Hand-over after the visit to a wholesaler of screws and fittings

They stack heavy cartons on pallets by hand and are losing people to bad backs. They want a six-axis palletizing robot arm with its pedestal and a suction gripper. Two more wholesalers ask for the same, and we plan on 1,000 a year.

**The work**
- Payload is 45 kg at the tool face, gripper included. Reach is 2,606 mm from the vertical turning axis to the wrist centre.
- Cartons weigh up to 35 kg, are 90 to 150 mm high, and have tops of at least 260 × 240 mm. The board is porous.
- Pallets stand all round, so the arm must work over the full circle. It must serve every layer, from a deck at 150 mm to a stack top at 1.8 m, out to 2.1 m from the turning axis.
- Top speeds are 180°/s for the first three joints, 250°/s for the next two and 360°/s for the last.
- It must return to a place within ±0.5 mm.

**The site**
- Four M20 floor anchors are in place, on 500 × 640 mm. Whatever stands still, cables aside, stays within 800 × 800 mm.
- Their stacker sets it down, so everything together stays under 800 kg.
- Our existing cabinet feeds it at 400 V through two plug-in cables. Air comes at 6 bar.
- The tool face follows ISO 9409-1-100-6-M8, as they will change grippers.
- Carton dust is everywhere: IP54. Cables and hoses outside the arm between base and elbow would snag.

**When things go wrong**
- A stop or power cut must neither let the arm sink nor drop a carton.
- A programming mistake at full speed must not crack the main structure.

**Price**
About €45,000, without the cabinet.

**Design reasoning**

**Reach, stack height and the weight on the shoulder**

I put the shoulder J2 150 mm ahead of the vertical axis J1. The lower arm is 1,150 mm long, and the forearm 1,295 mm, set 170 mm above the elbow J3. That gives 150 + 1,150 + √(1,295² + 170²) = 2,606 mm.

Over the top layer the wrist centre must stand at 1,800 mm, plus 300 for flange and gripper, plus 170 to carry a 150 mm carton over its neighbours: 2,270 mm. With the base on the floor, J2 lies at 565 mm and the arm gets out to √(2,456² − 1,705²) + 150 = 1,918 mm, short of 2,100. A 600 mm pedestal gives 2,343 mm there and 2,525 mm at the bottom layer.

Stretched out, the payload alone asks 45 × 9.81 × 2.63 = 1,160 N m of J2. With the links I estimate 3,665 N m at J2 and 1,270 N m at J3, to be confirmed by weighing.

**Where motors and cables go**

Three 3.7 kg motors at the wrist would add 11.1 × 9.81 × 1.295 = 141 N m at J3, most of its reserve. So they sit above the elbow's axis. The J4 reducer lies at the forearm's root and rolls the whole forearm, so only two nested shafts run on to the wrist.

A harness looped outside the joints is ruled out. J1 and J3 therefore get hollow reducers, with the motor to one side and a spur pair between. A hollow J2 would need a further gear stage at the most heavily loaded joint. I keep that motor on the axis and lead the harness round through a duct, to cross J2 on its axis from the outside. The cable ways are 64, 52 and 46 mm wide. At J1 the cores hang loose for 530 mm, so half a turn twists them by 340°/m. Loose PTFE cores bear that better than a jacketed cable.

**Torque and speed, joint by joint**

Rated torque is the motor's standstill torque times the ratio, less 20 to 30% for losses.

- J1: 16 N m × 140 × 0.7 = 1,570 N m. Reaching 180°/s in one second with an estimated 830 kg m² takes 2,600 N m, against a 4,800 peak.
- J2: 30 × 161 × 0.8 = 3,860 N m against 3,665. The reducer is rated for 4,400.
- J3: 14 × 129 × 0.8 = 1,445 N m against 1,270.
- J4 and J5: a 35 kg carton with its centre 375 mm from the wrist centre, and the gripper, ask 151 N m, or roughly 165 with the wrist's own weight. The 1 kW motors give about 248 and 212.
- J6: 140 N m; a carton gripped 100 mm off centre asks 34.

At the asked speeds J1 to J3 run at 4,200, 4,830 and 3,870 rpm, within their 4,500, 5,000 and 4,000. The wrist motors stay below 4,400 of 5,000.

One arc minute of play at full reach is 0.76 mm, so ordinary planetary gearheads are out. All six reducers are cycloidal, with their own main bearings. J4's taper rollers bear a 2,200 N m tilting moment; I estimate 870 at rest and 2,100 at J3's peak. That leaves 5% on an estimate, so the moment must be worked out again from the weighed forearm before release.

**Structure**

The lower arm is a closed box, about 166 × 100 mm with 10 mm walls. Its section modulus is near 209 cm³, so J2's full 9,000 N m peak gives about 43 MPa in ductile iron. A crush tube yielding at J2's rear stop asks more: 110 kN × 0.234 m = 26 kN m, or about 123 MPa. The forearm is 114 mm outside with 8 mm walls: 1,740 N m / 66 cm³ = 26 MPa.

J2 has about 200 N m to spare, which is 11 kg at 1.8 m. In iron the forearm casting alone would weigh some 12 kg more. So forearm, elbow housing and gear case are aluminium A356. The two small wrist housings are iron, which expands nearly like the steel gears and bearings in them.

**Stops that give way before the castings**

A fixed stop at 250 mm radius, with a 60 mm sleeve and a 48 mm block, would cost J1 about 25°. The block therefore slides 63 mm each way, and J1 keeps its full circle. The pins of J1 and J3 are soft S355 with a neck that bends; J1's gives at 42³/6 × 470 MPa = 5.8 kN m.

J2 lands on buffers over crush tubes, 36 × 3 mm. They yield at 311 mm² × 355 MPa = 110 kN, while a stall at peak torque, with the arm's weight on top, presses at most about 58.

**Holding porous board**

Thirty of the 40 cups fit on the smallest carton. If the board leaks as I assume, the vacuum settles at −0.39 bar and holds 30 × 42 × 0.39/0.6 = 819 N. A 35 kg carton lifted at 3.8 m/s² asks 35 × 13.6 × 2 = 952 N, with the factor usual for porous board. A larger ejector, on a wider air hose than the present 8 mm, must let the vacuum switch be set to −0.46 bar, or 966 N, which costs air and gripper weight. Flow valves shut 34 cups where no carton covers them. The air valve is open without current, so a stop leaves the vacuum on.

**Making a thousand a year**

Large hollow housings suit cored sand casting at this number; die-casting tools of that size would not pay back. It asks for draft, 3 mm of stock on machined faces, and windows for the cores, which then serve as hand holes under laser-cut lids.

The price aim decides how the covers fit. They stay as cast, 4 mm off their lips, with a foam strip in the gap and rubber bushes at all screws but the earthing one, so no seam is milled. It also gives J1 and J2 one motor frame, the wrist three equal motors, and the pedestal stock hollow sections, welded. Gears are hobbed in 16MnCr5 and hardened. Flank grinding and the T6 treatment of the three structural aluminium castings go outside.

Motors with brakes and encoders, reducers, mitre gears, bearings, seals, connectors, cups and ejector are bought.

**Assembly and service**

Turret, J1 reducer and base are built as one unit and set on the pedestal. Then come the J2 reducer, lower arm, elbow, and the wrist drive, which is built on a bench and slid in. The forearm goes over its drive tubes, and the wrist's splines find their funnels before the pilot engages. The harness is pulled in after the wrist is on, with J1 at zero. Loops in the base let the connector plate come 200 mm off with everything plugged. With the covers off, the motors of J2 to J5 come out by themselves; J1's needs J2's out first, and J6's needs J5's. Each takes its brake along, so the arm must first rest without it, with no carton on and over a cleared pallet place. For J2's, the lower arm points away from the connector plate and is inched 2° past its limit onto the front buffer. That presses at most 3,665 / 0.22 = 16.7 kN on a crush tube that yields at 110. For J3's, the lower arm leans 50° forward and the forearm hangs from the elbow, with J3 near −50° of its −80°, until the drive reads no torque; a strap to the pedestal keeps it from swinging. A dead motor can't drive there; a hoist must then carry the lower arm in a sling at the elbow, or the forearm in one near the wrist, before the motor is loosened. A prop holds the wrist.

**Check against the brief**

- Payload 45 kg: to be tested. With 20% losses J2 has only 5% in hand; with 25% it gives 30 × 161 × 0.75 = 3,620 N m and falls just short. If the weighed links and measured losses confirm that, J2 needs a stronger motor.
- Reach: met, 2,606 mm. Layers out to 2.1 m: met, 2,343 mm at the worst.
- Full circle: met, ±180°. The controller gets keep-out zones where the gripper can reach the base, or the lower arm the air filter.
- Speeds: met as motor speeds. Lifting the stretched arm with full payload, J2's 5.5 kW sustains only about 69°/s. A 35 kg carton at 1.8 m limits J1 to 58°/s because of the cups, even with the larger ejector. Whether that pace will do is still to be asked of the customer.
- Cartons to 35 kg: not met, 819 N against 952. The larger ejector is to be tested on the customer's board.
- ±0.5 mm and IP54: to be tested.
- Anchors: the 500 × 640 mm pattern is met, their strength isn't shown; pull and shear in a crash have to be set against their rating.
- Tool face (six M8 on 100 mm), 400 V, two cables, 6 bar: met.
- Footprint: met, about 700 × 700 mm. Mass: met, 706 kg.
- No cables outside between base and elbow: met. Beyond it, thin tool lines loop round the forearm.
- Stop or power cut: not met for the carton, to be tested for the arm. J2's spring brake must hold 3,665 / 161 = 23 N m, and an emergency stop can brake harder than the 3.8 m/s² that the cups allow a 35 kg carton. The cabinet must therefore ramp the arm down before the brakes close, on stored energy in a power cut; the ramp and lower speeds have to be worked out, and the fence moves out. The open valve keeps the vacuum on only while there is air, so the cell must be fenced, and an air receiver beside the cabinet must feed the ejector through a power cut.
- Full-speed mistake: to be tested, once the 26 kN m of J2's rear stop has been followed through lower arm, elbow and forearm. J4 to J6 have no hard stops, only the controller's limits. After such a crash the pins and tubes are replaced and the reducers inspected, as the main bearings of J1 and J2 may see more than their rating.
- Fatigue: I estimate up to 44 MPa at the forearm's bolt seats and 45 in the elbow housing, against about 50 for the casting. Both are to be tested.
- Price: not costed; the parts list must first be priced against the €45,000. Sand castings, covers with unmilled seams, shared motors and the welded pedestal serve it.

The model that follows still lacks the larger ejector with its hose, the ramped stop and the air receiver, and we release it only with all three. How long must a carton hang in a power cut?

design.py (build123d, millimetres) builds the pieces and their assembly, and ends with product, the parts list, where each made piece names the folder of its shop programs. Its other words: bodies: what moves as one, the first standing still; joins: how the copies of a body hold; joints: a tree, each at 0 in the pose drawn; stops: copies that meet at the end of a range; couples: gears, screws, belts and cables; followers: pushed along until they touch; order: each copy with the way it comes from, and how far; show: about six seconds of the product at work; stands: false if it is held, hung or bolted down; mounted: what a wall, door or bench holds; pushed: stays until it is moved on; yearly: how many are made in a year; spec: the ratings, loads, sizes and flows of such a product; drives: what moves each axis; tools: tool points with their payload; harnesses: wires and cables with their ends, holds and runs, cut to length; tolerances: datums, sizes and fits that matter, by piece. Part 1 of 6:

FILE: design.py
"""Six-axis palletizing arm, 45 kg payload, 2606 reach, on its pedestal, with a suction gripper."""
import functools
import math
from typing import NamedTuple

from build123d import *


# Each link has a frame: X forward, Y left, Z up. Base and turret: origin in the base's foot face. Lower arm: on J2, Z along it.
# Elbow: on J3, X along the forearm. Wrist body and tilting housing: at the wrist centre. Turned pieces lie along their own Z.
# A place across an axis is (y, z), (x, z) or (x, y). A third number in an outline is the corner's radius.


class Holes(NamedTuple):
    """Equal holes that open toward side in the face at level. thread: tapped so deep. sink: a counterbore's diameter and depth. countersink: its diameter."""
    side: str
    level: float
    at: list
    d: float
    depth: float
    thread: float = 0
    sink: tuple = ()
    reamed: bool = False
    countersink: float = 0


class Seat(NamedTuple):
    """A machined bore or round face, from level down to depth. cored: what is open already. lead: its lead-in chamfer."""
    side: str
    level: float
    at: tuple
    d: float
    depth: float
    cored: float = 0
    lead: float = 0


class Ramp(NamedTuple):
    """The 30 degree lead-in over which an O-ring enters a bore of diameter d."""
    side: str
    level: float
    at: tuple
    d: float
    length: float = 2


class Flat(NamedTuple):
    """A machined face at level. rim: only so wide a border of its outline is metal."""
    side: str
    level: float
    corners: list
    rim: float = 0


class Groove(NamedTuple):
    """An O-ring's groove in the face at level: round, of mean diameter d about at, or along the outline at."""
    side: str
    level: float
    at: tuple
    d: float = 0


class Gear(NamedTuple):
    module: float
    teeth: int

    @property
    def tip(self):
        return self.module * (self.teeth + 2)


class Turned(NamedTuple):
    """Half section along Z: (diameter, z) outside and inside. grooves: (diameter, from, to). edge: the chamfer at its ends. collar: the diameter that isn't ground."""
    outside: list
    inside: list = []
    grooves: list = []
    edge: float = 0.5
    collar: float = 0


class Key(NamedTuple):
    """A parallel key, how deep it sits in its shaft, and that shaft's diameter."""
    width: float
    height: float
    length: float
    sunk: float
    shaft: float


class Motor(NamedTuple):
    """A servo motor: face on z = 0, shaft toward +Z. brake, cap, dome and shaft are (diameter, length). sockets: their radius, and the power and the encoder thread."""
    frame: float
    flange: float
    body: float
    brake: tuple
    cap: tuple
    dome: tuple
    sockets: tuple
    pilot: tuple
    circle: float
    bolt: float
    shaft: tuple
    key: Key
    draw_bolt: float


class Reducer(NamedTuple):
    """A cycloidal reducer: output face on z = 0, input toward +Z. flange: diameter, from, to. tail: behind its second main bearing."""
    carrier: float
    length: float
    case: float
    case_from: float
    flange: tuple
    bore: float
    race: float
    case_holes: Holes
    carrier_holes: list
    nose: tuple = ()
    tail: float = 12


class Spline(NamedTuple):
    """Involute teeth on a shaft's end, the diameter of the neck behind them, and how far that end lies in its coupling."""
    gear: Gear
    length: float
    neck: float
    engaged: float


class Stop(NamedTuple):
    """A hard stop's pin: the diameters of its shank, of the neck that bends, and of the sleeve at its tip. Its seat's mouth is at z = 0."""
    shank: float
    neck: float
    outside: float

    @property
    def sleeve(self):
        """It is stretched by 1 into its groove, and drawn free."""
        return self.neck - 3, self.outside, SLEEVE_SPAN[1] - SLEEVE_SPAN[0]

    @property
    def pin(self):
        d = self.shank - PLAY / 2
        return Turned([(d, -STOP_SEAT), (d, 0), (self.neck + 2, STOP_TAPER / 2), (self.neck, STOP_TAPER), (self.neck, STOP_REACH)], [],
                      [(self.shank - 3, -STOP_SEAT / 2 - 4.5, -STOP_SEAT / 2 + 4.5), (self.neck - 2, *SLEEVE_SPAN)], edge=1)


class Connector(NamedTuple):
    """A heavy-duty housing: the lengths of its body and its cut-out, the pitch of its screws, and the height of its hood."""
    body: float
    cutout: float
    pitch: float
    hood: float

    @property
    def window(self):
        return rectangle(-17.5, 17.5, -self.cutout / 2, self.cutout / 2, 3)

    @property
    def screws(self):
        return grid((-16, 16), (-self.pitch / 2, self.pitch / 2))


def polar(r, angle, centre=(0, 0)):
    return centre[0] + r * math.cos(math.radians(angle)), centre[1] + r * math.sin(math.radians(angle))


def ring(d, count, start=0, centre=(0, 0)):
    return [polar(d / 2, start + 360 * k / count, centre) for k in range(count)]


def rectangle(u0, u1, v0, v1, r=0):
    return [(u0, v0, r), (u1, v0, r), (u1, v1, r), (u0, v1, r)]


def square(side, r, centre=(0, 0), turn=0):
    return [(*p, r) for p in ring(side * math.sqrt(2), 4, 45 + turn, centre)]


def mirrored(half):
    """The outline or pattern that is symmetric about u = 0."""
    return [*half, *[(-u, *rest) for u, *rest in reversed(half)]]


def grid(us, vs):
    return [(u, v) for v in vs for u in us]


# ---------------------------------------------------------------- Axes
STAND_HEIGHT = 600
SHOULDER = (150, 565)  # J2, forward of J1 and above the foot face
ARM_LENGTH = 1150
FOREARM_OFFSET = 170
FOREARM_LENGTH = 1295
FLANGE_REACH = 175
POSE = {"J1": 80, "J2": 35, "J3": -11, "J4": 0, "J5": -44, "J6": -10}
# The controller's limits; J3 is counted at the elbow
TRAVEL = {"J1": (-180, 180), "J2": (-90, 135), "J3": (-80, 190), "J4": (-400, 400), "J5": (-125, 125), "J6": (-400, 400)}
OVERTRAVEL = 2  # J1 to J3 meet their buffered hard stops so far past these limits
CENTRE = (0, 0)
ROLL_AXIS = (0, FOREARM_OFFSET)

# ---------------------------------------------------------------- Shop standards
STOCK = 3  # left on castings for machining
DRAFT = 1.5
EDGE, PLASMA_EDGE = 0.5, 1.5  # chamfers on the cut edges that a hand meets
# Covers and their lips stay as cast. A foam strip seals the gap between them, and rubber bushes at the screws take up the castings' scatter
COVER_WALL, COVER_GAP, COVER_LIP, LIP_WALL = 5, 4, 25, 7
LIP_INSET = COVER_WALL + COVER_GAP
FOAM, STRIP_WIDE, COVER_SCREW, COVER_BUSH = 6, 8, 10, 12  # the screws stand so far from the seam
LID_FOAM, LID_GAP = 3, 2  # under the lids and the connector plate, free and squeezed
LID, PANEL_SHEET = 3, 6
PLAY = 0.1  # on the diameter of a pilot, and of what runs in a bought unit
PRESS, SEATED = 0.02, 0.01  # interference: of a key (P9), a diamond pin (p6) or a needle cup (N6), and of a ball bearing's ring
HUB_FIT = {10: 0.03, 12: 0.025, 25: 0.03, 40: 0.035}  # interference of ground seats, about twice their tolerance
CORD, GROOVE_WIDE, GROOVE_DEEP = 2, 3, 1.6  # O-rings are squeezed by a fifth
RAMP_SLOPE = math.tan(math.radians(30))
GASKET, GASKET_GAP = 1, 0.8
WASHERS = {8: (8.4, 16, 1.6), 10: (10.5, 20, 2)}  # ISO 7089, 300 HV
# A cover's first screw has no bush: it clamps the wall onto a solid pad with 5 kN, so that its washer's teeth cut through the paint and earth the cover
CONTACT_WASHER, EARTH_PAD = (6.1, 12, 1.2), 18
G18, G14 = 9.73, 13.16  # ISO 228 pipe threads
PITCH = {3: 0.5, 4: 0.7, 5: 0.8, 6: 1, 8: 1.25, 10: 1.5, 12: 1.75, 16: 2, 20: 2.5, G18: 0.907, G14: 1.337}
CLEAR = {3: 3.4, 4: 4.5, 5: 5.5, 6: 6.6, 8: 9, 10: 11, 12: 13.5, 16: 17.5, 20: 22}
CAP_HEAD = {3: (5.5, 2.5), 4: (7, 3), 5: (8.5, 4), 6: (10, 5), 8: (13, 6), 10: (16, 8), 12: (18, 10), 16: (24, 14)}  # ISO 4762: head, key
TOOLING_HOLE = 8.5  # the large castings are screwed to the machine's table through these


def tapped(side, level, at, size, thread):
    return Holes(side, level, at, size, thread + math.ceil(3 * PITCH[size]), thread)


def tapped_through(side, level, at, size, thickness):
    return Holes(side, level, at, size, thickness, thickness)


def clear(side, level, at, size, depth, sink=()):
    return Holes(side, level, at, CLEAR[size], depth, sink=sink)


COVER_HOLE, COVER_THREAD, BUFFER_THREAD = Holes("+Z", 0, [CENTRE], COVER_BUSH, COVER_WALL + 1), tapped("+Z", -LIP_INSET, [CENTRE], 6, 11), tapped("+Z", 0, [CENTRE], 8, 12)
EARTH_SEAT = (14, 1.5)  # the spot face under the contact washer
EARTH_HOLE, EARTH_THREAD = COVER_HOLE._replace(d=7, sink=EARTH_SEAT), tapped("+Z", -COVER_WALL, [CENTRE], 6, 13)
PORT = Holes("+Z", 0, [CENTRE], G18, 47, 13)  # each gear room is filled with grease through one port while another is open
SHORT_PORT = PORT._replace(depth=30)
ZERO_HOLE = Holes("+Z", 0, [CENTRE], 6, 7, reamed=True)  # one on each side of every joint; a two-pin gauge enters both at the joint's zero

# ---------------------------------------------------------------- Hard stops of J1 and J3
# A polyurethane sleeve takes a touch at teaching speed. In a runaway the solid, soft pin bends at its neck, which limits the force on the castings; it is then replaced.
# Stretched out, with the payload, at 180 degrees a second, and with 470 MPa as the flow stress of S355:
#   J1 brings 4.1 kJ; its neck gives at 5.8 kN m, or 105 kN, through 40 degrees
#   J3 brings 0.87 kJ; its neck gives at 2.1 kN m, or 39 kN, through 24 degrees
STOP_SEAT, STOP_TAPER, STOP_REACH, SLEEVE_SPAN = 48, 12, 80, (60, 78)
WAIST_STOP, ELBOW_STOP = Stop(56, 42, 60), Stop(38, 30, 50)
STOP_SCREW = (8, 25)  # a set screw, whose tip stands in the shank's groove


def stop_seat(stop, side, level, at):
    return Seat(side, level, at, stop.shank, STOP_SEAT, 0, 0.5)


# ---------------------------------------------------------------- Hard stops of J2
# A polyurethane buffer takes a touch at teaching speed. In a runaway the soft steel tube under it folds, which limits the force on the castings; both are then replaced
BUFFER_D, BUFFER_HEIGHT, BUFFER_COLLAR = 50, 10, (64, 8)
CRUSH_D, CRUSH_BORE, CRUSH_LENGTH, CRUSH_ROOM = 36, 30, 50, 54  # the room is for its folds
SPIGOT_D, SPIGOT_LENGTH = CRUSH_BORE + 0.04, 4  # the tube is pressed onto its foot, and the cap into the tube
CRUSH_FOOT_D, CRUSH_FOOT_THICK, CRUSH_CAP_THICK = 44, 2, 5
CRUSH_CAP_THREAD = tapped_through("+Z", CRUSH_CAP_THICK, [CENTRE], 10, CRUSH_CAP_THICK + SPIGOT_LENGTH)  # takes the buffer's stud; a key reaches the foot's screw through it


# ---------------------------------------------------------------- Motors, reducers and gears
BIG_MOTOR = Motor(174, 18, 140, (150, 40), (150, 5), (84, 40), (59, 23, 17), (114.3, 8), 200, 12, (35, 58), Key(10, 8, 40, 5, 35), 8)
MID_MOTOR = Motor(130, 12, 141, (122, 36), (122, 5), (62, 36), (47, 23, 17), (110, 7), 145, 8, (24, 58), Key(8, 7, 40, 4, 24), 8)
SMALL_MOTOR = Motor(80, 8, 100, (76, 36), (76, 22), (24, 3), (24, 17, 17), (70, 6), 90, 5, (19, 35), Key(6, 6, 20, 3.5, 19), 6)
SOCKET_HEIGHT = 8
SHAFT_SHOULDER = 9  # a pinion stops here, ahead of its motor's face

J1_PINION, J1_WHEEL, J1_MOTOR_ANGLE = Gear(2.5, 24), Gear(2.5, 96), 262
J3_PINION, J3_WHEEL, J3_MOTOR_ANGLE, J3_MOTOR_TURN = Gear(2, 24), Gear(2, 86), 199, 4
J2_INPUT_GEAR = Gear(2, 14)
WRIST_PINION, WRIST_WHEEL, J6_GEAR = Gear(1.5, 32), Gear(1.5, 48), Gear(1.5, 40)
WRIST_MOTOR_ANGLE = {"J4": 30, "J5": 140, "J6": 226}
CHEEK_GEAR, IDLER_GEAR = Gear(2, 22), Gear(2, 21)
J5_MITRE, J6_MITRE = Gear(2.5, 25), Gear(2, 20)
J5_MITRE_BACK, J6_MITRE_BACK = 41, 27  # apex to the hub's end
MITRE_SHIM = (10, 16, 3)  # DIN 988; the pack behind a J6 mitre gear sets its mesh
J6_SHOULDER = J6_MITRE_BACK + MITRE_SHIM[2]
BACKLASH = 0.04  # of the module, off each tooth. The spur gears' flanks go to a gear grinder after hardening; their steps leave this out


def centres(a, b):
    return a.module * (a.teeth + b.teeth) / 2


J1_MOTOR = polar(centres(J1_PINION, J1_WHEEL), J1_MOTOR_ANGLE)
J3_MOTOR = polar(centres(J3_PINION, J3_WHEEL), J3_MOTOR_ANGLE)
WRIST_MOTOR = {axis: polar(centres(WRIST_PINION, WRIST_WHEEL), angle, ROLL_AXIS) for axis, angle in WRIST_MOTOR_ANGLE.items()}

J1_CASE_BOLTS = ring(364, 24, J1_MOTOR_ANGLE)[1:]  # none under the pinion
J1_CARRIER_BOLTS = ring(230, 9)
J2_GROUPS = (20, 160, 270)
J2_OUTER_BOLTS = [polar(115, group + 11 * k) for group in J2_GROUPS for k in range(-2, 3)]
J2_INNER_BOLTS = [polar(88, group + 9.5 * k) for group in J2_GROUPS for k in (-1, 1)]
J3_CASE_BOLTS = ring(230, 15, J3_MOTOR_ANGLE)[1:]
J3_CARRIER_BOLTS = ring(136, 9, 90)
J4_CARRIER_BOLTS = ring(72, 12, 15)
J5_CARRIER_BOLTS = ring(86, 8, 22.5)
J6_CASE_BOLTS = ring(123, 12, 180)[1:]  # none over the cheek
J6_CARRIER_BOLTS = ring(76, 8, 22.5)

J1_REDUCER = Reducer(300, 97, 332, 8, (394, 69, 87), 100, 9, clear("-Z", 69, J1_CASE_BOLTS, 10, 18), [tapped("-Z", 0, J1_CARRIER_BOLTS, 16, 28)])
J2_REDUCER = Reducer(264, 110, 296, 8, (360, 33, 63), 52, 9, clear("-Z", 33, ring(328, 20, 9), 12, 30, (20, 13)),
                     [tapped("-Z", 0, J2_OUTER_BOLTS, 12, 24), tapped("-Z", 0, J2_INNER_BOLTS, 16, 28)])
J3_REDUCER = Reducer(180, 68, 204, 11, (254, 13, 58), 75, 7, clear("-Z", 13, J3_CASE_BOLTS, 10, 45, (17.5, 20)), [tapped("-Z", 0, J3_CARRIER_BOLTS, 12, 24)], tail=8)
# The forearm hangs on J4's two taper roller bearings, back to back and 46 apart: 870 N m at rest with the payload, 2100 N m at J3's peak
J4_REDUCER = Reducer(100, 84, 132, 5, (160, 6, 43), 40, 12, clear("-Z", 6, ring(146, 12), 6, 37, (11, 21)), [tapped("-Z", 0, J4_CARRIER_BOLTS, 8, 16)])
J5_REDUCER = Reducer(108, 52, 132, 4, (160, 31, 47), 30, 7, clear("+Z", 47, ring(146, 8, 22.5), 6, 16), [clear("+Z", 52, J5_CARRIER_BOLTS, 8, 52, (14, 9))], (72, 3))
J6_REDUCER = Reducer(88, 47, 112, 4, (136, 5, 42), 24, 6, clear("-Z", 5, J6_CASE_BOLTS, 5, 37, (9.5, 19)), [tapped("-Z", 0, J6_CARRIER_BOLTS, 6, 13)])

# ---------------------------------------------------------------- Cable brackets: side, level, place and turn of each
BRACKET_WIDE, BRACKET_FOOT, BRACKET_SHEET, BRACKET_HIGH, TALL_BRACKET_HIGH = 40, 22, 2, 46, 100
BASE_CEILING = 155  # the face under J1's carrier, which the axis bracket hangs from
BRACKET_HOLES = [(-12, -14), (12, -14)]
# The cores twist between two ties: one on J1 just above the base's foot face, and one under the roof of the turret's bay
J1_BUNDLE, AXIS_TIE, AXIS_ARM = 18, (80, 104), 30  # the lower tie lies so far beside and below its bracket's foot, on an arm so wide
AXIS_BRACKET_HIGH = AXIS_TIE[1] + AXIS_ARM / 2
BRACKETS = {
    "base": ("-Z", 160, (-165, -11), 0), "bay": ("-Y", -16, (-145, 490), 135), "trough": ("+Z", 328, (-62, 135), 270), "duct": ("+Y", 247, (62, 446), 230),
    "arm foot": ("+Y", 150, (14, 205), 270), "arm head": ("+Y", 150, (14, 1042), 270), "chamber": ("-Y", -48, (-12, -49), 0), "hood": ("+Z", 70, (-33, -98), 270),
    "gripper": ("+Z", 0, (-20, 78), 180), "axis": ("-Z", BASE_CEILING, (AXIS_TIE[0], -J1_BUNDLE / 2), 180), "roof": ("-Y", -16, (-70, 550), 295),
}


def bracket_screws(name):
    side, level, at, turn = BRACKETS[name]
    hand = 1 if side in ("+X", "-Y", "+Z") else -1
    return tapped(side, level, [polar(math.hypot(u, v), turn + hand * math.degrees(math.atan2(v, u)), at) for u, v in BRACKET_HOLES], 5, 7.5)


# ---------------------------------------------------------------- Base
BASE_REAR, BASE_FRONT, BASE_HALF, BASE_TOP, BASE_WALL, BASE_DRAFT = -320, 230, 267.5, 176, 16, 1
BASE_SHOULDER = ((205, BASE_TOP), (BASE_HALF, 125))  # the slope along each side
BASE_BOLTS = grid((-190, 190), (-226, 226))
FOOT = 33
FOOT_POCKETS = [[(-262, 290, 0), (-250, 186, 30), (-130, 186, 30), (-118, 290, 0)], [(135, 290, 0), (135, 186, 30), (250, 186, 0), (250, 290, 0)]]
J1_FACE = 178  # the carrier's seat
# J1 turns a full circle, so its stop block slides: the turret's pin takes it along, from either side, to the end of its slot
STOP_RADIUS, STOP_FLOOR = 250, 158
STOP_BLOCK, STOP_FOOT = (40, 48, 42), (54, 8)  # across the slot, along it, high; the foot's width and height
STOP_TRAVEL = round(STOP_BLOCK[1] / 2 + WAIST_STOP.outside / 2 + STOP_RADIUS * math.sin(math.radians(OVERTRAVEL)))
STOP_SLOT = rectangle(-STOP_RADIUS - 45, -STOP_RADIUS + 44, -STOP_TRAVEL - STOP_BLOCK[1] / 2, STOP_TRAVEL + STOP_BLOCK[1] / 2, 12)
GIB, GIB_PLAY = (23, 146, 18), 0.5
GIB_REBATE = ((STOP_FOOT[0] - STOP_BLOCK[0]) / 2, STOP_FOOT[1] + GIB_PLAY / 2)
GIB_HOLES = clear("+Z", GIB[2], grid([14], range(-60, 61, 24)), 8, GIB[2], (14, 8.5))  # the struck block lifts the gibs with 45 kN
GIB_OFFSET = STOP_BLOCK[0] / 2 + GIB_PLAY
LIFTING_EYES = grid((-275, 185), (-135, 135))  # DIN 580 M16 eye bolts lift the folded robot here, and come out before it runs
PANEL = rectangle(-215, 215, 12, 162, 8)
PANEL_WINDOW = rectangle(-196, 196, 28, 140, 16)
PANEL_SCREWS = grid((-205, 0, 205), (20, 152))
FLANK = Pos(0, -BASE_HALF, -STOCK) * Rot(90 - BASE_DRAFT, 0, 0) * Pos(0, STOCK, 0)  # the right wall: through its window a hand reaches the harness under J1
FLANK_LID, FLANK_WINDOW, FLANK_SCREWS = rectangle(-90, 110, 14, 116, 8), rectangle(-62, 82, 30, 100, 16), tapped("+Z", 0, grid((-78, 98), (26, 104)), 6, 10)
BASE_CUTS = {
    "tooling": Holes("+Z", FOOT + STOCK, BASE_BOLTS, TOOLING_HOLE, FOOT + 2 * STOCK),
    "pilots": Holes("+Z", J1_FACE, J1_CARRIER_BOLTS, TOOLING_HOLE, J1_FACE - BASE_CEILING),
    "sole": Flat("-Z", 0, rectangle(BASE_REAR - 1, BASE_FRONT + 1, -BASE_HALF - 1, BASE_HALF + 1), 112),
    "bolt face": Seat("-Z", BASE_CEILING, CENTRE, 264, 0, 74),
    "carrier": Seat("+Z", J1_FACE + 5, CENTRE, J1_REDUCER.carrier, 5, 74, 1),
    "pipe": Seat("+Z", J1_FACE, CENTRE, 80, J1_FACE - BASE_CEILING + 1, 74, 0.5),
    "pipe ramp": Ramp("-Z", BASE_CEILING, CENTRE, 80),
    "O-ring": Groove("+Z", J1_FACE, CENTRE, 152),
    "carrier bolts": clear("+Z", J1_FACE, J1_CARRIER_BOLTS, 16, J1_FACE - BASE_CEILING),
    "feet": clear("+Z", FOOT + STOCK, BASE_BOLTS, 20, FOOT + STOCK, (44, STOCK)),
    "pipe screws": tapped("-Z", BASE_CEILING, ring(100, 4, 45), 5, 10),
    "panel screws": tapped("-X", BASE_REAR, PANEL_SCREWS, 6, 12),
    "earth": tapped("-Z", BASE_TOP - BASE_WALL, [(-200, -125)], 5, 8),
    "bracket": bracket_screws("base"),
    "axis bracket": bracket_screws("axis"),
    "gib screws": tapped("+Z", STOP_FLOOR, [(side * (GIB_OFFSET + x) - STOP_RADIUS, y) for side in (1, -1) for x, y in GIB_HOLES.at], 8, 13),
    "lifting eyes": Holes("+Z", BASE_TOP + STOCK, LIFTING_EYES, 16, 39, 32, (38, STOCK)),
}

# ---------------------------------------------------------------- Turret
DISC_D, DISC_UNDER, DISC_TOP, DRUM_D, DECK = 420, 265, 283, 340, 340
SHELF = [(-248, -20, 0), (-248, -85, 20), (-205, -254, 30), (124, -254, 30), (208, -85, 20), (208, -20, 0)]
J1_MOTOR_FACE = 345
J1_ROOF = 316  # the centre bearing's shoulder
SEAM = -44  # where the motor cover meets the turret
J1_PAD = [(x, min(y, SEAM - COVER_LIP - 1), 2 if y > J1_MOTOR[1] else r) for x, y, r in square(172, 24, J1_MOTOR)]  # it ends short of the lip above it
J2_SEAT, J2_FACE, J2_MOTOR_FACE, J2_HOUSING_D = 15, 78, -58, 368
TURRET_WALL = [(-226, 290, 0), (-312, 515, 25), (-280, 590, 18), (60, 668, 0), (60, 290, 0)]
BUTTRESS = [(0, 275, 0), (180, 275, 0), (312, 490, 0), (0, 490, 0)]
TOWER, TOWER_FACE, TOWER_TOP = [(-128, 330, 0), (-128, 560, 10), (-39, 560, 0), (-23, 480, 40), (12, 428, 60), (58, 385, 30), (58, 330, 0)], 40, 560
TOWER_WINDOW, TOWER_LID, TOWER_SCREWS = rectangle(-106, -46, 408, 500, 12), rectangle(-124, -30, 392, 518, 6), grid((-116, -38), (400, 510))
TROUGH_X, TROUGH_HALF, TROUGH_FLOOR, TROUGH_TOP, TROUGH_END = -55, 53, 328, 378, 222
TROUGH_LID = [(TROUGH_X - 50, 56, 8), (-12, 56, 20), (22, 92, 50), (22, 154, 50), (-12, 200, 20), (TROUGH_X - 50, 200, 8)]
TROUGH = [(TROUGH_X - TROUGH_HALF, 20, 0), (TROUGH_X + TROUGH_HALF, 20, 0), (TROUGH_X + TROUGH_HALF, 62, 12), *[(x + 3, y, r) for x, y, r in TROUGH_LID[2:4]], (TROUGH_X + TROUGH_HALF, 192, 12),
          (TROUGH_X + TROUGH_HALF, TROUGH_END + STOCK, 0), (TROUGH_X - TROUGH_HALF, TROUGH_END + STOCK, 0)]
TROUGH_WINDOW = rectangle(TROUGH_X - 31, TROUGH_X + 31, 66, 190, 8)
TROUGH_SCREWS = grid((TROUGH_X - 42, TROUGH_X + 42), (72, 180))
DUCT_BOLTS = grid((TROUGH_X - 40, TROUGH_X + 40), (316, 356))
DUCT_DOWELS, DOWEL_SUNK = [(TROUGH_X - 22, 312), (TROUGH_X + 42, 336)], 14  # a dowel and a diamond pin hold the J2 liner, and so the shoulder seal's track, within 0.2 of the axis
DOWEL_POSITION = 0.025  # the diameter of the zone that each of their holes lies in
REAR_BUFFER, COLLAR_FLOOR, TOWER_CEILING = (-84, 26, 526), 5, 500  # its tube stands deep in the collar, on the tower's solid head
FRONT_BUFFER, FRONT_BUFFER_RISE, FRONT_NOTCH = (131, 30, 342), 8, rectangle(-28, 28, -28, 44, 4)  # its tube looks forward from a boss on the saddle, along a notch in the drum
GREASE_PORT, GREASE_PAD = (-150, 42), [(-100, -6, 0), (-175, -6, 0), (-167, 62, 14), (-100, 110, 0)]
DRUM_LEDGE, LEDGE_TOP = [(-120, 81, 0), (-145, 101, 4), (-116, 138, 4), (-91, 118, 0)], 298
STOP_FACE, STOP_BOSS_D, EAR_TOP, EAR_HALF = STOP_FLOOR + STOP_BLOCK[2] + SLEEVE_SPAN[0], 100, 314, 56
STOP_EAR = [(x, y, r) for y, x, r in mirrored([(76, 146, 0), (EAR_HALF, STOP_RADIUS - 16, 100), (EAR_HALF, STOP_RADIUS + EAR_HALF, EAR_HALF - 4)])]
MOTOR_COVER = [  # y, outline
    (SEAM, [(-246, DECK + COVER_GAP, 2), (-312, 515, 25), (-280, 590, 18), (20, 659, 60), (110, 712, 70), (284, 690, 110), (290, 480, 60), (206, DECK + COVER_GAP, 2)]),
    (-155, [(-236, DECK + COVER_GAP, 8), (-300, 513, 25), (-272, 584, 18), (10, 652, 60), (110, 696, 70), (278, 682, 108), (284, 482, 60), (200, DECK + COVER_GAP, 12)]),
    (-254, [(-180, DECK + COVER_GAP, 8), (-186, 510, 25), (-140, 600, 18), (0, 648, 60), (110, 670, 70), (262, 660, 100), (268, 484, 60), (174, DECK + COVER_GAP, 12)]),
    (-300, [(-40, 400, 12), (-52, 510, 25), (-40, 610, 18), (0, 628, 30), (110, 634, 70), (232, 628, 70), (238, 500, 50), (140, 400, 20)]),
]
COVER_SCREW_X = (-176, -90, -4)  # along the wall's sloping top
COVER_NOTCH = rectangle(J1_MOTOR[0] - 91, J1_MOTOR[0] + 91, J1_MOTOR[1] - 91, 0, 10)  # the cover's floor straddles the J1 motor's pad
LIP_FEET = (-236, 195)  # where the lip meets the deck
DECK_SEAL = [(SHELF[0][0], SEAM - 1, 1), *SHELF[1:5], (SHELF[5][0], SEAM - 1, 1), (LIP_FEET[1], SEAM - 1, 1), (LIP_FEET[1], SEAM - COVER_LIP, 1), (COVER_NOTCH[1][0] - 3, SEAM - COVER_LIP, 3),
             (COVER_NOTCH[1][0] - 3, COVER_NOTCH[1][1] + 3, 20), (COVER_NOTCH[0][0] + 3, COVER_NOTCH[0][1] + 3, 20), (COVER_NOTCH[0][0] + 3, SEAM - COVER_LIP, 3), (LIP_FEET[0], SEAM - COVER_LIP, 1), (LIP_FEET[0], SEAM - 1, 1)]


def motor_bolts(motor, at, turn=0):
    return ring(motor.circle, 4, 45 + turn, at)


def moved(places, by):
    return [(u + by[0], v + by[1], *rest) for u, v, *rest in places]


TURRET_CUTS = {
    "tooling": Holes("+Z", DECK, [(-215, -95), (-165, -215), (104, -200)], TOOLING_HOLE, 17),  # the deck seal covers them
    "J2 ports": tapped_through("-Y", SEAM, ring(218, 4, 0, SHOULDER), G18, 10),
    "J1 face": Seat("-Z", DISC_UNDER, CENTRE, J1_REDUCER.flange[0] + 2, 0, J1_REDUCER.case - 2 * STOCK),
    "J1 spigot": Seat("-Z", DISC_UNDER, CENTRE, J1_REDUCER.case, 11, J1_REDUCER.case - 2 * STOCK, 1),
    "centre bearing": Seat("-Z", J1_ROOF - 11, CENTRE, 125 - SEATED, 11, 90, 0.5),
    "bearing relief": Seat("-Z", J1_ROOF, CENTRE, 116, 1, 90),
    "pipe seal": Seat("-Z", J1_ROOF + 1, CENTRE, 100, 7, 90, 0.5),
    "stop face": Seat("-Z", STOP_FACE, (STOP_RADIUS, 0), STOP_BOSS_D + 4, 0),
    "stop seat": stop_seat(WAIST_STOP, "-Z", STOP_FACE, (STOP_RADIUS, 0)),
    "stop screw": tapped_through("-Y", -EAR_HALF, [(STOP_RADIUS, STOP_FACE + STOP_SEAT / 2)], STOP_SCREW[0], EAR_HALF - WAIST_STOP.shank / 2 + 1),
    "trough end": Flat("+Y", TROUGH_END, rectangle(TROUGH_X - TROUGH_HALF - 1, TROUGH_X + TROUGH_HALF + 1, 299, TROUGH_TOP + 1)),  # the duct plate lies on it with flange sealant
    "J1 motor face": Flat("+Z", J1_MOTOR_FACE, rectangle(J1_MOTOR[0] - 110, J1_MOTOR[0] + 110, J1_PAD[2][1], J1_PAD[0][1])),
    "J1 motor pilot": Seat("+Z", J1_MOTOR_FACE, J1_MOTOR, BIG_MOTOR.pilot[0], 10, 108, 1),
    "J1 motor bolts": tapped("+Z", J1_MOTOR_FACE, motor_bolts(BIG_MOTOR, J1_MOTOR), 12, 20),
    "J2 face": Seat("+Y", J2_SEAT, SHOULDER, J2_HOUSING_D + 2, 0, J2_REDUCER.case - 2 * STOCK),
    "J2 spigot": Seat("+Y", J2_SEAT, SHOULDER, J2_REDUCER.case, 49, J2_REDUCER.case - 2 * STOCK, 1),
    "J2 motor face": Flat("-Y", J2_MOTOR_FACE, square(180, 12, SHOULDER)),
    "J2 motor pilot": Seat("-Y", J2_MOTOR_FACE, SHOULDER, BIG_MOTOR.pilot[0], 26, 108, 1),
    "J2 motor bolts": Holes("-Y", J2_MOTOR_FACE, motor_bolts(BIG_MOTOR, SHOULDER), 12, 19, 15),
    "J1 bolts": tapped("-Z", DISC_UNDER, J1_CASE_BOLTS, 10, 20),
    "J2 bolts": tapped("+Y", J2_SEAT, moved(J2_REDUCER.case_holes.at, SHOULDER), 12, 25),
    "tower screws": tapped("+Y", TOWER_FACE, TOWER_SCREWS, 6, 11),
    "trough screws": tapped("+Z", TROUGH_TOP, TROUGH_SCREWS, 6, 11),
    "duct bolts": tapped("+Y", TROUGH_END, DUCT_BOLTS, 8, 16),
    "duct dowels": Holes("+Y", TROUGH_END, DUCT_DOWELS, 8, DOWEL_SUNK, reamed=True),
    "bay bracket": bracket_screws("bay"),
    "roof bracket": bracket_screws("roof"),
    "trough bracket": bracket_screws("trough"),
    "grease port": Holes("+Z", DECK + 4, [GREASE_PORT], G14, 69, 12),
}

# ---------------------------------------------------------------- Cable duct from the turret to the shoulder
DUCT = [(TROUGH_X - 64, 290, 18), (12, 290, 34), (171, 444, 84), (233, 576, 54), (146, 635, 54), (TROUGH_X - 64, 374, 29)]
DUCT_PLATE, DUCT_FACE, HUB_END, HUB_WINDOW = COVER_LIP, 304, TROUGH_END - 4, 60
DUCT_STEP = [(-144, 310, 0), (22, 480, 8), (-14, 516, 0), (-180, 346, 0)]  # its upper edge is set back toward the foot

# ---------------------------------------------------------------- Lower arm
ARM_INNER, ARM_FACE, ARM_WALL, HUB_D, HUB_RIM, HUB_FLOOR, HUB_RECESS_D = 48, 210, 10, 330, 142, 105, 266
BEAM = mirrored([(54, 0, 0), (54, 84, 20), (87, 112, 20), (85, 420, 900), (92, 940, 500), (117, 1060, 200), (117, 1277, 112)])
FLARE = [(ARM_INNER, 165, 28), (100, 162, 25), (134, 153, 19), (HUB_RIM, 146, 17)]  # y, the hub's radius, and the slope at which it runs into the beam
FLARE_TIP = 400
ARM_BACK = [(ARM_INNER, 150, 250), (108, 410, 600), (118, 950, 900), (118, 1400, 0)]  # the face toward the turret and the elbow: y, z
HUB_BOSS_D, HUB_BOSS_BORE = 116, 90
HUB_RIBS = (220, 320)
HUB_EYES = [polar(143, angle) for angle in HUB_RIBS]
STOP_LUG, LUG_END, LUG_FILLET, LUG_BACKING = [(48, 185, 10), (95, 165, 6), (121, 210, 4), (63, 252, 4)], 10, 10, rectangle(8, 100, 160, 278, 8)
LUG_NOSE, LUG_NOSE_SIZE, LUG_NOSE_RISE = (38, REAR_BUFFER[1], 232), (38, 24), 7  # follows the rear buffer into its collar, and is square to it at half the stroke
J3_FACE, HEAD_FLOOR = 126, 146
J3_STOP, J3_STOP_FACE, J3_STOP_BOSS = (178, 106), 78, 84  # the stop pin, in the elbow's frame
J3_STRIKES = [polar(math.hypot(*J3_STOP), math.degrees(math.atan2(J3_STOP[1], J3_STOP[0])) + limit + math.copysign(OVERTRAVEL, limit), (0, ARM_LENGTH)) for limit in TRAVEL["J3"]]
STRIKE_FACES = [(round(x - math.copysign(ELBOW_STOP.outside / 2, x)), round(z)) for x, z in J3_STRIKES]
STRIKE_PADS = [[(math.copysign(82, x), z + 44, 0), (x, z + 16, 10), (x, z - 38, 16), (math.copysign(82, x), z - 100, 0)] for x, z in STRIKE_FACES]  # the pin slides down them as it bends
LOWER_WINDOW, LOWER_LID, LOWER_SCREWS = rectangle(-50, 50, 138, 250, 16), rectangle(-72, 72, 120, 270, 6), grid((-62, 62), (130, 260))
UPPER_WINDOW = mirrored([(48, 1016, 10), (50, 1062, 20), (86, 1112, 40), (86, 1238, 80)])
UPPER_LID = mirrored([(84, 1008, 8), (104, 1075, 120), (104, 1264, 100)])
LID_PLUG, LID_JACKS = (-22, 1228), mirrored([(85, 1040)])  # screws in the two threads lift the lid off its gasket
UPPER_SCREWS = mirrored([(68, 1030), (95, 1112), (88, 1202), (34, 1248)])
ARM_CUTS = {
    "tooling hub": Holes("+Y", HUB_RIM + 1, HUB_EYES, TOOLING_HOLE, HUB_RIM - 70),
    "tooling beam": Holes("-Y", ARM_BACK[-1][0], [(-34, 1032), (-8, 1032)], G18, 14, 14),  # plugged
    "J2 pilot": Seat("-Y", J2_FACE - 6, CENTRE, J2_REDUCER.carrier, 6, 0, 1),
    "J3 pilot": Seat("-Y", 118, (0, ARM_LENGTH), J3_REDUCER.carrier, J3_FACE - 118, 54, 1),
    "J3 pipe": Seat("-Y", J3_FACE, (0, ARM_LENGTH), 60, HEAD_FLOOR - J3_FACE + STOCK + 1, 54, 0.5),
    "pipe ramp": Ramp("+Y", HEAD_FLOOR, (0, ARM_LENGTH), 60),
    "hub end": Seat("+Y", HUB_END, CENTRE, HUB_BOSS_D + 4, 0, HUB_BOSS_BORE),
    "hub seal": Seat("+Y", HUB_END, CENTRE, 100, 7, HUB_BOSS_BORE, 0.5),
    "O-ring": Groove("-Y", J3_FACE, (0, ARM_LENGTH), 100),
    "earth": tapped("+Y", BRACKETS["arm foot"][1], [(27, 238)], 5, 8),
    "head floor": Seat("+Y", HEAD_FLOOR, (0, ARM_LENGTH), 162, 0, 54),
    "outer bolts": clear("+Y", HUB_FLOOR, J2_OUTER_BOLTS, 12, HUB_FLOOR - J2_FACE, (20, 2)),
    "inner bolts": clear("+Y", HUB_FLOOR, J2_INNER_BOLTS, 16, HUB_FLOOR - J2_FACE, (26, 2)),
    "J3 bolts": clear("+Y", HEAD_FLOOR, moved(J3_CARRIER_BOLTS, (0, ARM_LENGTH)), 12, HEAD_FLOOR - J3_FACE),
    "pipe screws": tapped("+Y", HEAD_FLOOR, ring(80, 4, 45, (0, ARM_LENGTH)), 5, 10),
    "foot bracket": bracket_screws("arm foot"),
    "head bracket": bracket_screws("arm head"),
    "lid screws": tapped("+Y", ARM_FACE, LOWER_SCREWS + UPPER_SCREWS, 6, 11),
}

# ---------------------------------------------------------------- Elbow
J3_SEAT, J3_HOUSING_D, J3_ROOF, J3_MOTOR_FACE = 68, 270, 23, -45
BOX_FRONT, BOX_WALL = 110, 8
BOX_TOP = 268
BOX = [(108, 132), (108, BOX_TOP), (-122, BOX_TOP), (-239, 132), (-239, 62), (-10, 62), (60, 132)]
BOX_REAR = ((-103, 104, 121), (-0.67, 0.12, -0.73))  # facets: a point and the way each looks
BOX_FACETS = [BOX_REAR, ((-66, 104, BOX_TOP), (-0.52, -0.06, 0.85)), ((-174, -77, 183), (-0.52, -0.62, 0.58)), ((BOX_FRONT, -180, 150), (0.5, -0.86, 0))]
# The box carries the forearm's moment into the J3 ring through a web under it and a saddle inside it, below the wrist motors
BOX_WEB, WEB_BACK, WEB_FILLET = [(-60, 62), (-88, 85), (-80, 136), (106, 136), (106, 62)], -14, 8
WEB_FACE = J3_SEAT - 1  # flush with the ring's shoulder, so that its fillet runs through unbroken
BOX_SADDLE, SADDLE_REAR = [(-58, 62), (-38, 80, 20), (4, 80, 12), (4, 114, 20), (46, 156, 20), (108, 156), (108, 62)], -130
HOOD_SEAM = ((52, 0, 260), (-0.68, 0, 0.73))
CHAMBER, CHAMBER_NEAR, CHAMBER_RIM, J3_COVER_END = [(-215, 40, 38), (-181, -125, 32), (-23, -114, 54), (66, -54, 44), (66, 58, 28)], -32, -128, -280
CHAMBER_SCALLOP = ((-158, -131), 26, -88)  # its place, diameter and end
# The harness rises from the chamber into the box through a throat. It also holds the box's floor down, most of all at its rear corner, and so is blended into it
THROAT, THROAT_FILLET = [(-54, CHAMBER_RIM + 2, 24), (54, CHAMBER_RIM + 2, 10), (54, WEB_BACK, 10), (-54, WEB_BACK, 10)], 8
MOTOR_PLATE = 12
PLATE_BOLTS = [(90, 145), (92, 248), (-103, 243), (-103, 166), (-103, 78), (-22, 74)]
PLATE_DOWELS, PIN_LENGTH, PIN_PROUD, PIN_SUNK = [(40, 251), (-103, 122)], 30, 21, 10
# Beside a round dowel or a pilot, a diamond pin sets only the angle: their distance may be off by twice the head's clearance. Head diameter, head length and shank length
DIAMOND_PINS = {"Diamond pin 8x21": (7.96, PIN_PROUD, PIN_SUNK), "Diamond pin 8x16": (7.98, PIN_LENGTH - DOWEL_SUNK, DOWEL_SUNK), "Diamond pin 8x8": (7.98, 8, 8)}
DIAMOND_LAND = 2
ELBOW_CUTS = {
    "J3 face": Seat("+Y", J3_SEAT, CENTRE, J3_REDUCER.flange[0] + 4, 0, J3_REDUCER.case - 2 * STOCK),
    "J3 spigot": Seat("+Y", J3_SEAT, CENTRE, J3_REDUCER.case, 11, J3_REDUCER.case - 2 * STOCK, 1),
    "bearing face": Seat("+Y", J3_ROOF + 8, CENTRE, 112, 0, 70),
    "centre bearing": Seat("+Y", J3_ROOF + 8, CENTRE, 95 - SEATED, 8, 70, 0.5),
    "bearing relief": Seat("+Y", J3_ROOF, CENTRE, 88, 1, 70),
    "pipe seal": Seat("+Y", J3_ROOF - 1, CENTRE, 80, 8, 70, 0.5),
    "motor face": Flat("-Y", J3_MOTOR_FACE, square(131, 12, J3_MOTOR, J3_MOTOR_TURN)),
    "motor pilot": Seat("-Y", J3_MOTOR_FACE, J3_MOTOR, MID_MOTOR.pilot[0], 8, 56, 1),
    "motor bolts": tapped("-Y", J3_MOTOR_FACE, motor_bolts(MID_MOTOR, J3_MOTOR, J3_MOTOR_TURN), 8, 15),
    "front": Flat("+X", BOX_FRONT, [(110, 130), (110, BOX_TOP + 2), (-124, BOX_TOP + 2), (-186, 196), (-186, 60), (-12, 60)]),
    "plate bolts": tapped("+X", BOX_FRONT, PLATE_BOLTS, 10, 28),
    "dowels": Holes("+X", BOX_FRONT, PLATE_DOWELS, 8, 12, reamed=True),
    "equipment threads": tapped("+Y", BOX[0][0], grid([BOX_FRONT - 16], (196, 226)), 6, 8),
    "hood bracket": bracket_screws("hood"),
    "chamber bracket": bracket_screws("chamber"),
    "J3 bolts": tapped("+Y", J3_SEAT, J3_CASE_BOLTS, 10, 23),
}

# ---------------------------------------------------------------- Wrist drive: gear case and nested shafts
CASE_REAR, CASE_FLANGE, J4_SEAT, CASE_NOSE_D = BOX_FRONT + MOTOR_PLATE, 18, 245, 168
CASE_FILLET = 8  # the forearm's moment bends the flange where it leaves the body
CASE_OUTLINE = [(108, 132, 12), (108, BOX_TOP, 12), (-118, BOX_TOP, 16), (-118, 62, 16), (-10, 62, 16), (60, 132, 20)]
CASE_BODY = [(88, 168, 30), (88, 240, 36), (-86, 246, 40), (-84, 84, 40), (-20, 84, 30)]
J4_FACE = J4_SEAT + J4_REDUCER.flange[2]
GEAR_WIDTH = 12
GEAR_LEVEL = {"J6": 125, "J5": 140, "J4": 156}  # each wheel's rear face
J4_BEARING = J4_FACE - J4_REDUCER.length - 8
J4_PORTS = {"inlet": 0, "outlet": 180}  # the reducer's own grease ports; each ends in a pocket in the floor behind it

CASE_CUTS = {
    "rear": Flat("-X", CASE_REAR, CASE_OUTLINE),
    "dowels": Holes("-X", CASE_REAR, PLATE_DOWELS, 8, PIN_SUNK, reamed=True),
    "nose": Seat("+X", J4_SEAT, ROLL_AXIS, CASE_NOSE_D + 4, 0, J4_REDUCER.case - 2 * STOCK),
    "spigot": Seat("+X", J4_SEAT, ROLL_AXIS, J4_REDUCER.case, J4_SEAT - J4_BEARING - 7, J4_REDUCER.case - 2 * STOCK, 1),
    "bearing": Seat("+X", J4_BEARING + 7, ROLL_AXIS, 52 - SEATED, 7, 46, 0.5),
    "J4 bolts": tapped("+X", J4_SEAT, moved(J4_REDUCER.case_holes.at, ROLL_AXIS), 6, 16),
    "bolts": clear("+X", J4_SEAT, PLATE_BOLTS, 10, J4_SEAT - CASE_REAR, (22, J4_SEAT - CASE_REAR - CASE_FLANGE + 2)),
    "inlet": Holes("+Z", 256, [(160, -30)], G14, 30, 28, (22, 12)),
    "drain": tapped_through("-Z", 83, [(154, -45)], G18, 12),
    "clip": Holes("-Z", FOREARM_OFFSET - 86, [(212, 0)], 5, 15, 12, (40, 3)),
    "stop seat": stop_seat(ELBOW_STOP, "+Y", J3_STOP_FACE, J3_STOP),
    "stop screw": tapped_through("-Z", J3_STOP[1] - J3_STOP_BOSS / 2, [(J3_STOP[0], J3_STOP_FACE - STOP_SEAT / 2)], STOP_SCREW[0], (J3_STOP_BOSS - ELBOW_STOP.shank) / 2 + 1),
    **{f"grease {job}": Seat("+X", J4_BEARING + 7, polar(54, angle, ROLL_AXIS), 22, 9) for job, angle in J4_PORTS.items()},
}

# ---------------------------------------------------------------- Forearm: z is the elbow's x
ROOT_END, TUBE_STEP, NOSE_END, TUBE_D, NOSE_D, ROOT_D, TUBE_FLANGE = 342, 888, FOREARM_LENGTH - 140, 114, 108, 156, 14
TUBE_CIRCLE, WRIST_CIRCLE, FLUTE = 138, 86, 23  # a straight driver reaches each root bolt along a flute
COLLAR_D, COLLAR_START = 122, 806  # it ends at the step
FLUTE_FLARE = 22.5  # of each side; a cutter reaches two flutes from one direction
TUBE_BOLTS = ring(TUBE_CIRCLE, 8, FLUTE_FLARE)
NOSE_TURN = 45  # the tube's bolt pockets lie on the diagonals
ROOT = Turned([(ROOT_D, J4_FACE - 4), (ROOT_D, ROOT_END)],
              [(J4_REDUCER.carrier, J4_FACE - 4), (J4_REDUCER.carrier, J4_FACE), (47, J4_FACE), (47, J4_FACE + 12), (40, J4_FACE + 12), (40, J4_FACE + 22), (100, J4_FACE + 22), (100, ROOT_END)], edge=1)
ROOT_CUTS = {"carrier bolts": clear("+Z", J4_FACE + 22, J4_CARRIER_BOLTS, 8, 22), "tube bolts": tapped("+Z", ROOT_END, TUBE_BOLTS, 8, 22),
             "dowel": Holes("+Z", ROOT_END, [polar(TUBE_CIRCLE / 2, NOSE_TURN)], 8, 8, reamed=True),
             "rear O-ring": Groove("-Z", J4_FACE, CENTRE, 58), "front O-ring": Groove("+Z", ROOT_END, CENTRE, 112)}
# Each flute ends in a spot face, and the ribs between them run on into the flange. At J3's peak of 1740 N m the fillets see 22 to 44 MPa; the casting bears 50 in fatigue
BOLT_SEAT, SEAT_FILLET = ROOT_END + TUBE_FLANGE, 3
POCKET_FLOOR, POCKET = 33, rectangle(-23.5, 23.5, NOSE_END - 66, NOSE_END - 14, 6.5)
WRIST_BOLTS = [polar(WRIST_CIRCLE / 2, 90 * k + 11.5 * side) for k in range(4) for side in (-1, 1)]
TUBE_PILOT, COUPLING_GUIDE = 100 - PLAY, 44
TUBE_RIMS = [(ROOT_D, ROOT_END), (NOSE_D, NOSE_END)]
TUBE_CUTS = {
    "root bolts": clear("-Z", ROOT_END, TUBE_BOLTS, 8, TUBE_FLANGE), "root dowel": Holes("-Z", ROOT_END, [(TUBE_CIRCLE / 2, 0)], 8, 9, reamed=True),
    "wrist bolts": clear("+Z", NOSE_END, WRIST_BOLTS, 8, 14), "wrist dowel": Holes("+Z", NOSE_END, [polar(WRIST_CIRCLE / 2, 90 - NOSE_TURN)], 8, 10, reamed=True),
    "wrist pilot": Seat("+Z", NOSE_END, CENTRE, 60, 5, COUPLING_GUIDE - 2 * STOCK, 1),
    "coupling guide": Seat("+Z", NOSE_END - 5, CENTRE, COUPLING_GUIDE, 38, COUPLING_GUIDE - 2 * STOCK, 1),  # keeps the drive tubes' ends near the axis while the wrist is off
}
NOSE_CLIP, CLIP_THREAD = Rot(0, 0, 180 - NOSE_TURN) * Pos(NOSE_D / 2 + PLAY, 0, NOSE_END - 30) * Rot(0, 90, 0), tapped("+Z", 0, [CENTRE], 5, 10)

# ---------------------------------------------------------------- Wrist
WRIST_REAR, WRIST_PILOT, HEAD_D, HEAD_LEFT, HEAD_RIGHT = NOSE_END - FOREARM_LENGTH, TUBE_CUTS["wrist pilot"].d, 108, 45, -52
NECK = [(-121, 45, 44, 40), (-110, 44, 39, 30), (-84, 42, 29, 18), (-62, 42, 26, 14), (-30, 42, 26, 14)]  # x, half width, half height, radius
STUB_BEARINGS = (-48, -116)  # their front faces
WRIST_GROOVE = (39, STUB_BEARINGS[1] - 8.6, STUB_BEARINGS[1] - 7)  # DIN 472
WRIST_CUTS = {
    "left": Seat("+Y", HEAD_LEFT, CENTRE, HEAD_D + 4, 0, 66),
    "opening": Seat("+Y", HEAD_LEFT, CENTRE, J5_REDUCER.nose[0], 16, 66, 0.5),
    "carrier bolts": tapped("+Y", HEAD_LEFT, J5_CARRIER_BOLTS, 8, 14),
    "left O-ring": Groove("+Y", HEAD_LEFT, CENTRE, 100),
    "rear O-ring": Groove("-X", WRIST_REAR, CENTRE, 68),
    "right": Seat("-Y", HEAD_RIGHT, CENTRE, HEAD_D + 4, 0, 52),
    "cheek seal": Seat("-Y", HEAD_RIGHT, CENTRE, 60, 7, 52, 0.5),
    "cheek bearing": Seat("-Y", HEAD_RIGHT + 7, CENTRE, 58 - SEATED, 8, 52, 0.3),
    "cap face": Seat("+X", HEAD_D / 2, CENTRE, 42, 4, 29),
    "cap": Seat("+X", HEAD_D / 2 - 4, CENTRE, 35, 7, 29, 0.5),  # the ram that presses the spindles' mitre gears on passes here
    "dowel": Holes("-X", WRIST_REAR, [(0, WRIST_CIRCLE / 2)], 8, 8, reamed=True),
    "pilot end": Seat("-X", WRIST_REAR - 4, CENTRE, WRIST_PILOT + 10, 0, 33),
    "seal": Seat("-X", WRIST_REAR - 4, CENTRE, 40, 8, 33, 0.5),
    "bearings": Seat("-X", WRIST_REAR + 4, CENTRE, 37 - SEATED, STUB_BEARINGS[0] - WRIST_REAR - 4, 33, 0.5),
    "bolts": tapped("-X", WRIST_REAR, [polar(WRIST_CIRCLE / 2, NOSE_TURN + math.degrees(math.atan2(v, u))) for u, v in WRIST_BOLTS], 8, 16),
    "inlet": tapped_through("+Z", HEAD_D / 2, [CENTRE], G18, 9),
    "drain": tapped_through("-Z", -HEAD_D / 2, [CENTRE], G18, 9),
}
RING_D, RING_INNER, RING_OUTER = 178, 48, 100
J5_SEAT = HEAD_LEFT + J5_REDUCER.flange[1]
J6_FACE = FLANGE_REACH - 12
J6_SEAT = J6_FACE - J6_REDUCER.flange[2]
IDLER_X = centres(CHEEK_GEAR, IDLER_GEAR)
LOWER_APEX = 2 * IDLER_X
BRIDGE = [(52, -66, 66, 23, 10), (80, -67, 70, 46, 30), (108, -68, 68, 68, 67.5)]  # x, y from, y to, half height, radius
CHEEK, CHEEK_INNER, CHEEK_FLOOR, CHEEK_FACE = [(-42, -46, 40), (J6_SEAT, -46, 10), (J6_SEAT, 46, 10), (-42, 46, 40)], HEAD_RIGHT - 2, HEAD_RIGHT - 12, HEAD_RIGHT - 30
CHEEK_ROOM = rectangle(-26, LOWER_APEX + 26, -35, 35, 18)
CHEEK_SCREWS = [(-34, 0), *grid((4, 58), (-40.5, 40.5)), (112, -38), (112, 38)]
CARTRIDGE_D, CARTRIDGE_SCREWS = 45, [(0, -29), (0, 29)]
CARTRIDGE_END = 4 - CHEEK_FLOOR
IDLER_SCREWS = ring(25, 3, 60)
TILT_CUTS = {
    "J5 flange": Seat("+Y", RING_OUTER, CENTRE, J5_REDUCER.flange[0] + 1, RING_OUTER - J5_SEAT, J5_REDUCER.case - 2 * STOCK),
    "J5 case": Seat("+Y", J5_SEAT, CENTRE, J5_REDUCER.case, J5_SEAT - RING_INNER, J5_REDUCER.case - 2 * STOCK, 1),
    "J5 bolts": tapped("+Y", J5_SEAT, J5_REDUCER.case_holes.at, 6, 14),
    "cheek": Flat("-Y", CHEEK_FACE, CHEEK),
    "cheek floor": Flat("-Y", CHEEK_FLOOR, CHEEK_ROOM),
    "upper cartridge": Seat("-Y", CHEEK_FLOOR, CENTRE, CARTRIDGE_D + 0.03, 11, 39, 0.5),  # F7
    "cartridge O-ring": Seat("-Y", CHEEK_FLOOR, CENTRE, CARTRIDGE_D + 2 * GROOVE_DEEP, GROOVE_WIDE, CARTRIDGE_D, 0.3),
    "lower cartridge": Seat("-Y", CHEEK_FLOOR, (LOWER_APEX, 0), CARTRIDGE_D + 0.03, -CHEEK_FLOOR - 10, 39, 0.5),
    "idler pin": Holes("-Y", CHEEK_FLOOR, [(IDLER_X, 0)], 10, CHEEK_INNER - CHEEK_FLOOR, reamed=True),
    "idler screws": tapped("-Y", CHEEK_FLOOR, moved(IDLER_SCREWS, (IDLER_X, 0)), 4, 10),
    "cheek inlet": tapped_through("+Z", 45.5, [(22, CHEEK_FLOOR - 9)], G18, 10.5),
    "cheek drain": tapped_through("-Z", -45.5, [(40, CHEEK_FLOOR - 9)], G18, 10.5),
    "cartridge screws": tapped("-Y", CHEEK_FLOOR, CARTRIDGE_SCREWS + moved(CARTRIDGE_SCREWS, (LOWER_APEX, 0)), 4, 10),
    "lid screws": tapped("-Y", CHEEK_FACE, CHEEK_SCREWS, 4, 8),
    "J6 face": Flat("+X", J6_SEAT, rectangle(CHEEK_FACE - STOCK, 68, -68, 68)),
    "J6 spigot": Seat("+X", J6_SEAT, CENTRE, J6_REDUCER.case, 5.5, 52, 0.5),
    "J6 bolts": tapped("+X", J6_SEAT, J6_CASE_BOLTS, 5, 9),
}

# ---------------------------------------------------------------- Pipes, gears and shafts
PIPE_GROOVE = (8, 8 + GROOVE_WIDE)
J1_PIPE = Turned([(112, -6), (112, 0), (79.95, 0), (79.95, TROUGH_FLOOR - BASE_CEILING)], [(72, -6), (72, TROUGH_FLOOR - BASE_CEILING)], [(80 - 2 * GROOVE_DEEP, *PIPE_GROOVE)], 1)
J3_PIPE = Turned([(92, -6), (92, 0), (59.95, 0), (59.95, HEAD_FLOOR - 10)], [(52, -6), (52, HEAD_FLOOR - 10)], [(60 - 2 * GROOVE_DEEP, *PIPE_GROOVE)], 1)
BEAD_HIGH, BEAD_LEAD, BEAD_LONG = 0.4, 1.5, 2.5  # a liner's snap bead; in a pipe it starts halfway up the chamfer, so that the liner can shrink in the cold


def liner(seat, bore, collar, start, end):
    """An acetal sleeve with flared mouths, pressed through a cable way from start to end, behind which its bead snaps out. collar: diameter and length."""
    first, tip, flare = start - collar[1], end + BEAD_LONG, min(seat - bore - 3, 8)
    shank, bead = seat + PLAY, seat + 2 * BEAD_HIGH
    return Turned([(collar[0], first), (collar[0], start), (shank, start), (shank, end), (bead, end + BEAD_HIGH), (bead, tip - BEAD_LEAD), (seat, tip)],
                  [(bore + flare, first), (bore + 0.3 * flare, first + 3), (bore, first + 7), (bore, tip - 7), (bore + 0.3 * flare, tip - 3), (bore + flare, tip)], edge=0.3)


J1_LINER = liner(J1_PIPE.inside[0][0], 64, (78, 3), J1_PIPE.inside[0][1], J1_PIPE.inside[1][1] - J1_PIPE.edge / 2)
J2_LINER = liner(HUB_WINDOW, 52, (80 - PLAY / 2, 13), 0, DUCT_PLATE)  # the shoulder hub's lip seal runs on its collar
J3_LINER = liner(J3_PIPE.inside[0][0], 46, (58, 3), J3_PIPE.inside[0][1], J3_PIPE.inside[1][1] - J3_PIPE.edge / 2)
J1_PIPE_HOLES, J3_PIPE_HOLES = clear("-Z", -6, ring(100, 4, 45), 5, 6), clear("-Z", -6, ring(80, 4, 45), 5, 6)
GEAR_KEY, SHORT_KEY = Key(5, 5, 10, 3, 25), Key(5, 5, 8, 3, 25)
SMALL_GEAR_KEY, MITRE_KEY = Key(4, 4, 10, 2.5, 12), Key(3, 3, 10, 1.8, 10)
SLEEVE_KEY = GEAR_KEY._replace(shaft=J4_REDUCER.bore)
CLIP_GROOVE = 1.3  # DIN 471 has 1.1 on the thin shafts
KEY_ROOF = 0.3  # DIN 6885: room over a key in its hub


class Wheel(NamedTuple):
    """A spur gear: its teeth, where they lie along Z, its blank, and the key or bolts that drive it."""
    gear: Gear
    span: tuple
    blank: Turned
    key: Key = None
    bolts: Holes = None


def wheel(gear, span, bore, hub=0, ends=None, key=None, bolts=None, shoulder=0):
    (z0, z1), (start, end) = span, ends or span
    outside = [(hub, start), (hub, z0)] * (start < z0) + [(gear.tip, z0), (gear.tip, z1)] + [(hub, z1), (hub, end)] * (end > z1)
    inside = [(bore, start), (bore, end - 1), (shoulder, end - 1), (shoulder, end)] if shoulder else [(bore, start), (bore, end)]
    return Wheel(gear, span, Turned(outside, inside), key, bolts)


J1_MOTOR_PINION = wheel(J1_PINION, (34, 54), 35, 52, (0, 54), BIG_MOTOR.key)
J3_MOTOR_PINION = wheel(J3_PINION, (70, 87), 24, 40, (0, 87), MID_MOTOR.key)
PINION_START = BOX_FRONT + SHAFT_SHOULDER
WRIST_PINIONS = {axis: wheel(J6_GEAR if axis == "J6" else WRIST_PINION, (x - 1 - PINION_START, x + GEAR_WIDTH + 1 - PINION_START), 19, 32, (0, max(x + GEAR_WIDTH + 1 - PINION_START, 28)), SMALL_MOTOR.key)
                 for axis, x in GEAR_LEVEL.items()}
J1_CENTRE_GEAR = wheel(J1_WHEEL, (0, 18), J1_REDUCER.bore, 107, (0, 20), bolts=clear("+Z", 18, ring(122, 8), 6, 18, (11, 7)))
J3_CENTRE_GEAR = wheel(J3_WHEEL, (0, 15), J3_REDUCER.bore, 81, (0, 17), bolts=clear("+Z", 15, ring(94, 6), 5, 15, (9.5, 6)))
J4_WHEEL = wheel(WRIST_WHEEL, (0, GEAR_WIDTH), J4_REDUCER.bore + SEATED - HUB_FIT[40], key=SLEEVE_KEY)
J5_WHEEL = wheel(WRIST_WHEEL, (0, GEAR_WIDTH), 25, key=GEAR_KEY)
J6_WHEEL = wheel(J6_GEAR, (0, GEAR_WIDTH), 12 + SEATED - HUB_FIT[12], 18, (-3, GEAR_WIDTH), SMALL_GEAR_KEY)
CHEEK_TEETH = (CARTRIDGE_END + 1, CARTRIDGE_END + 11)
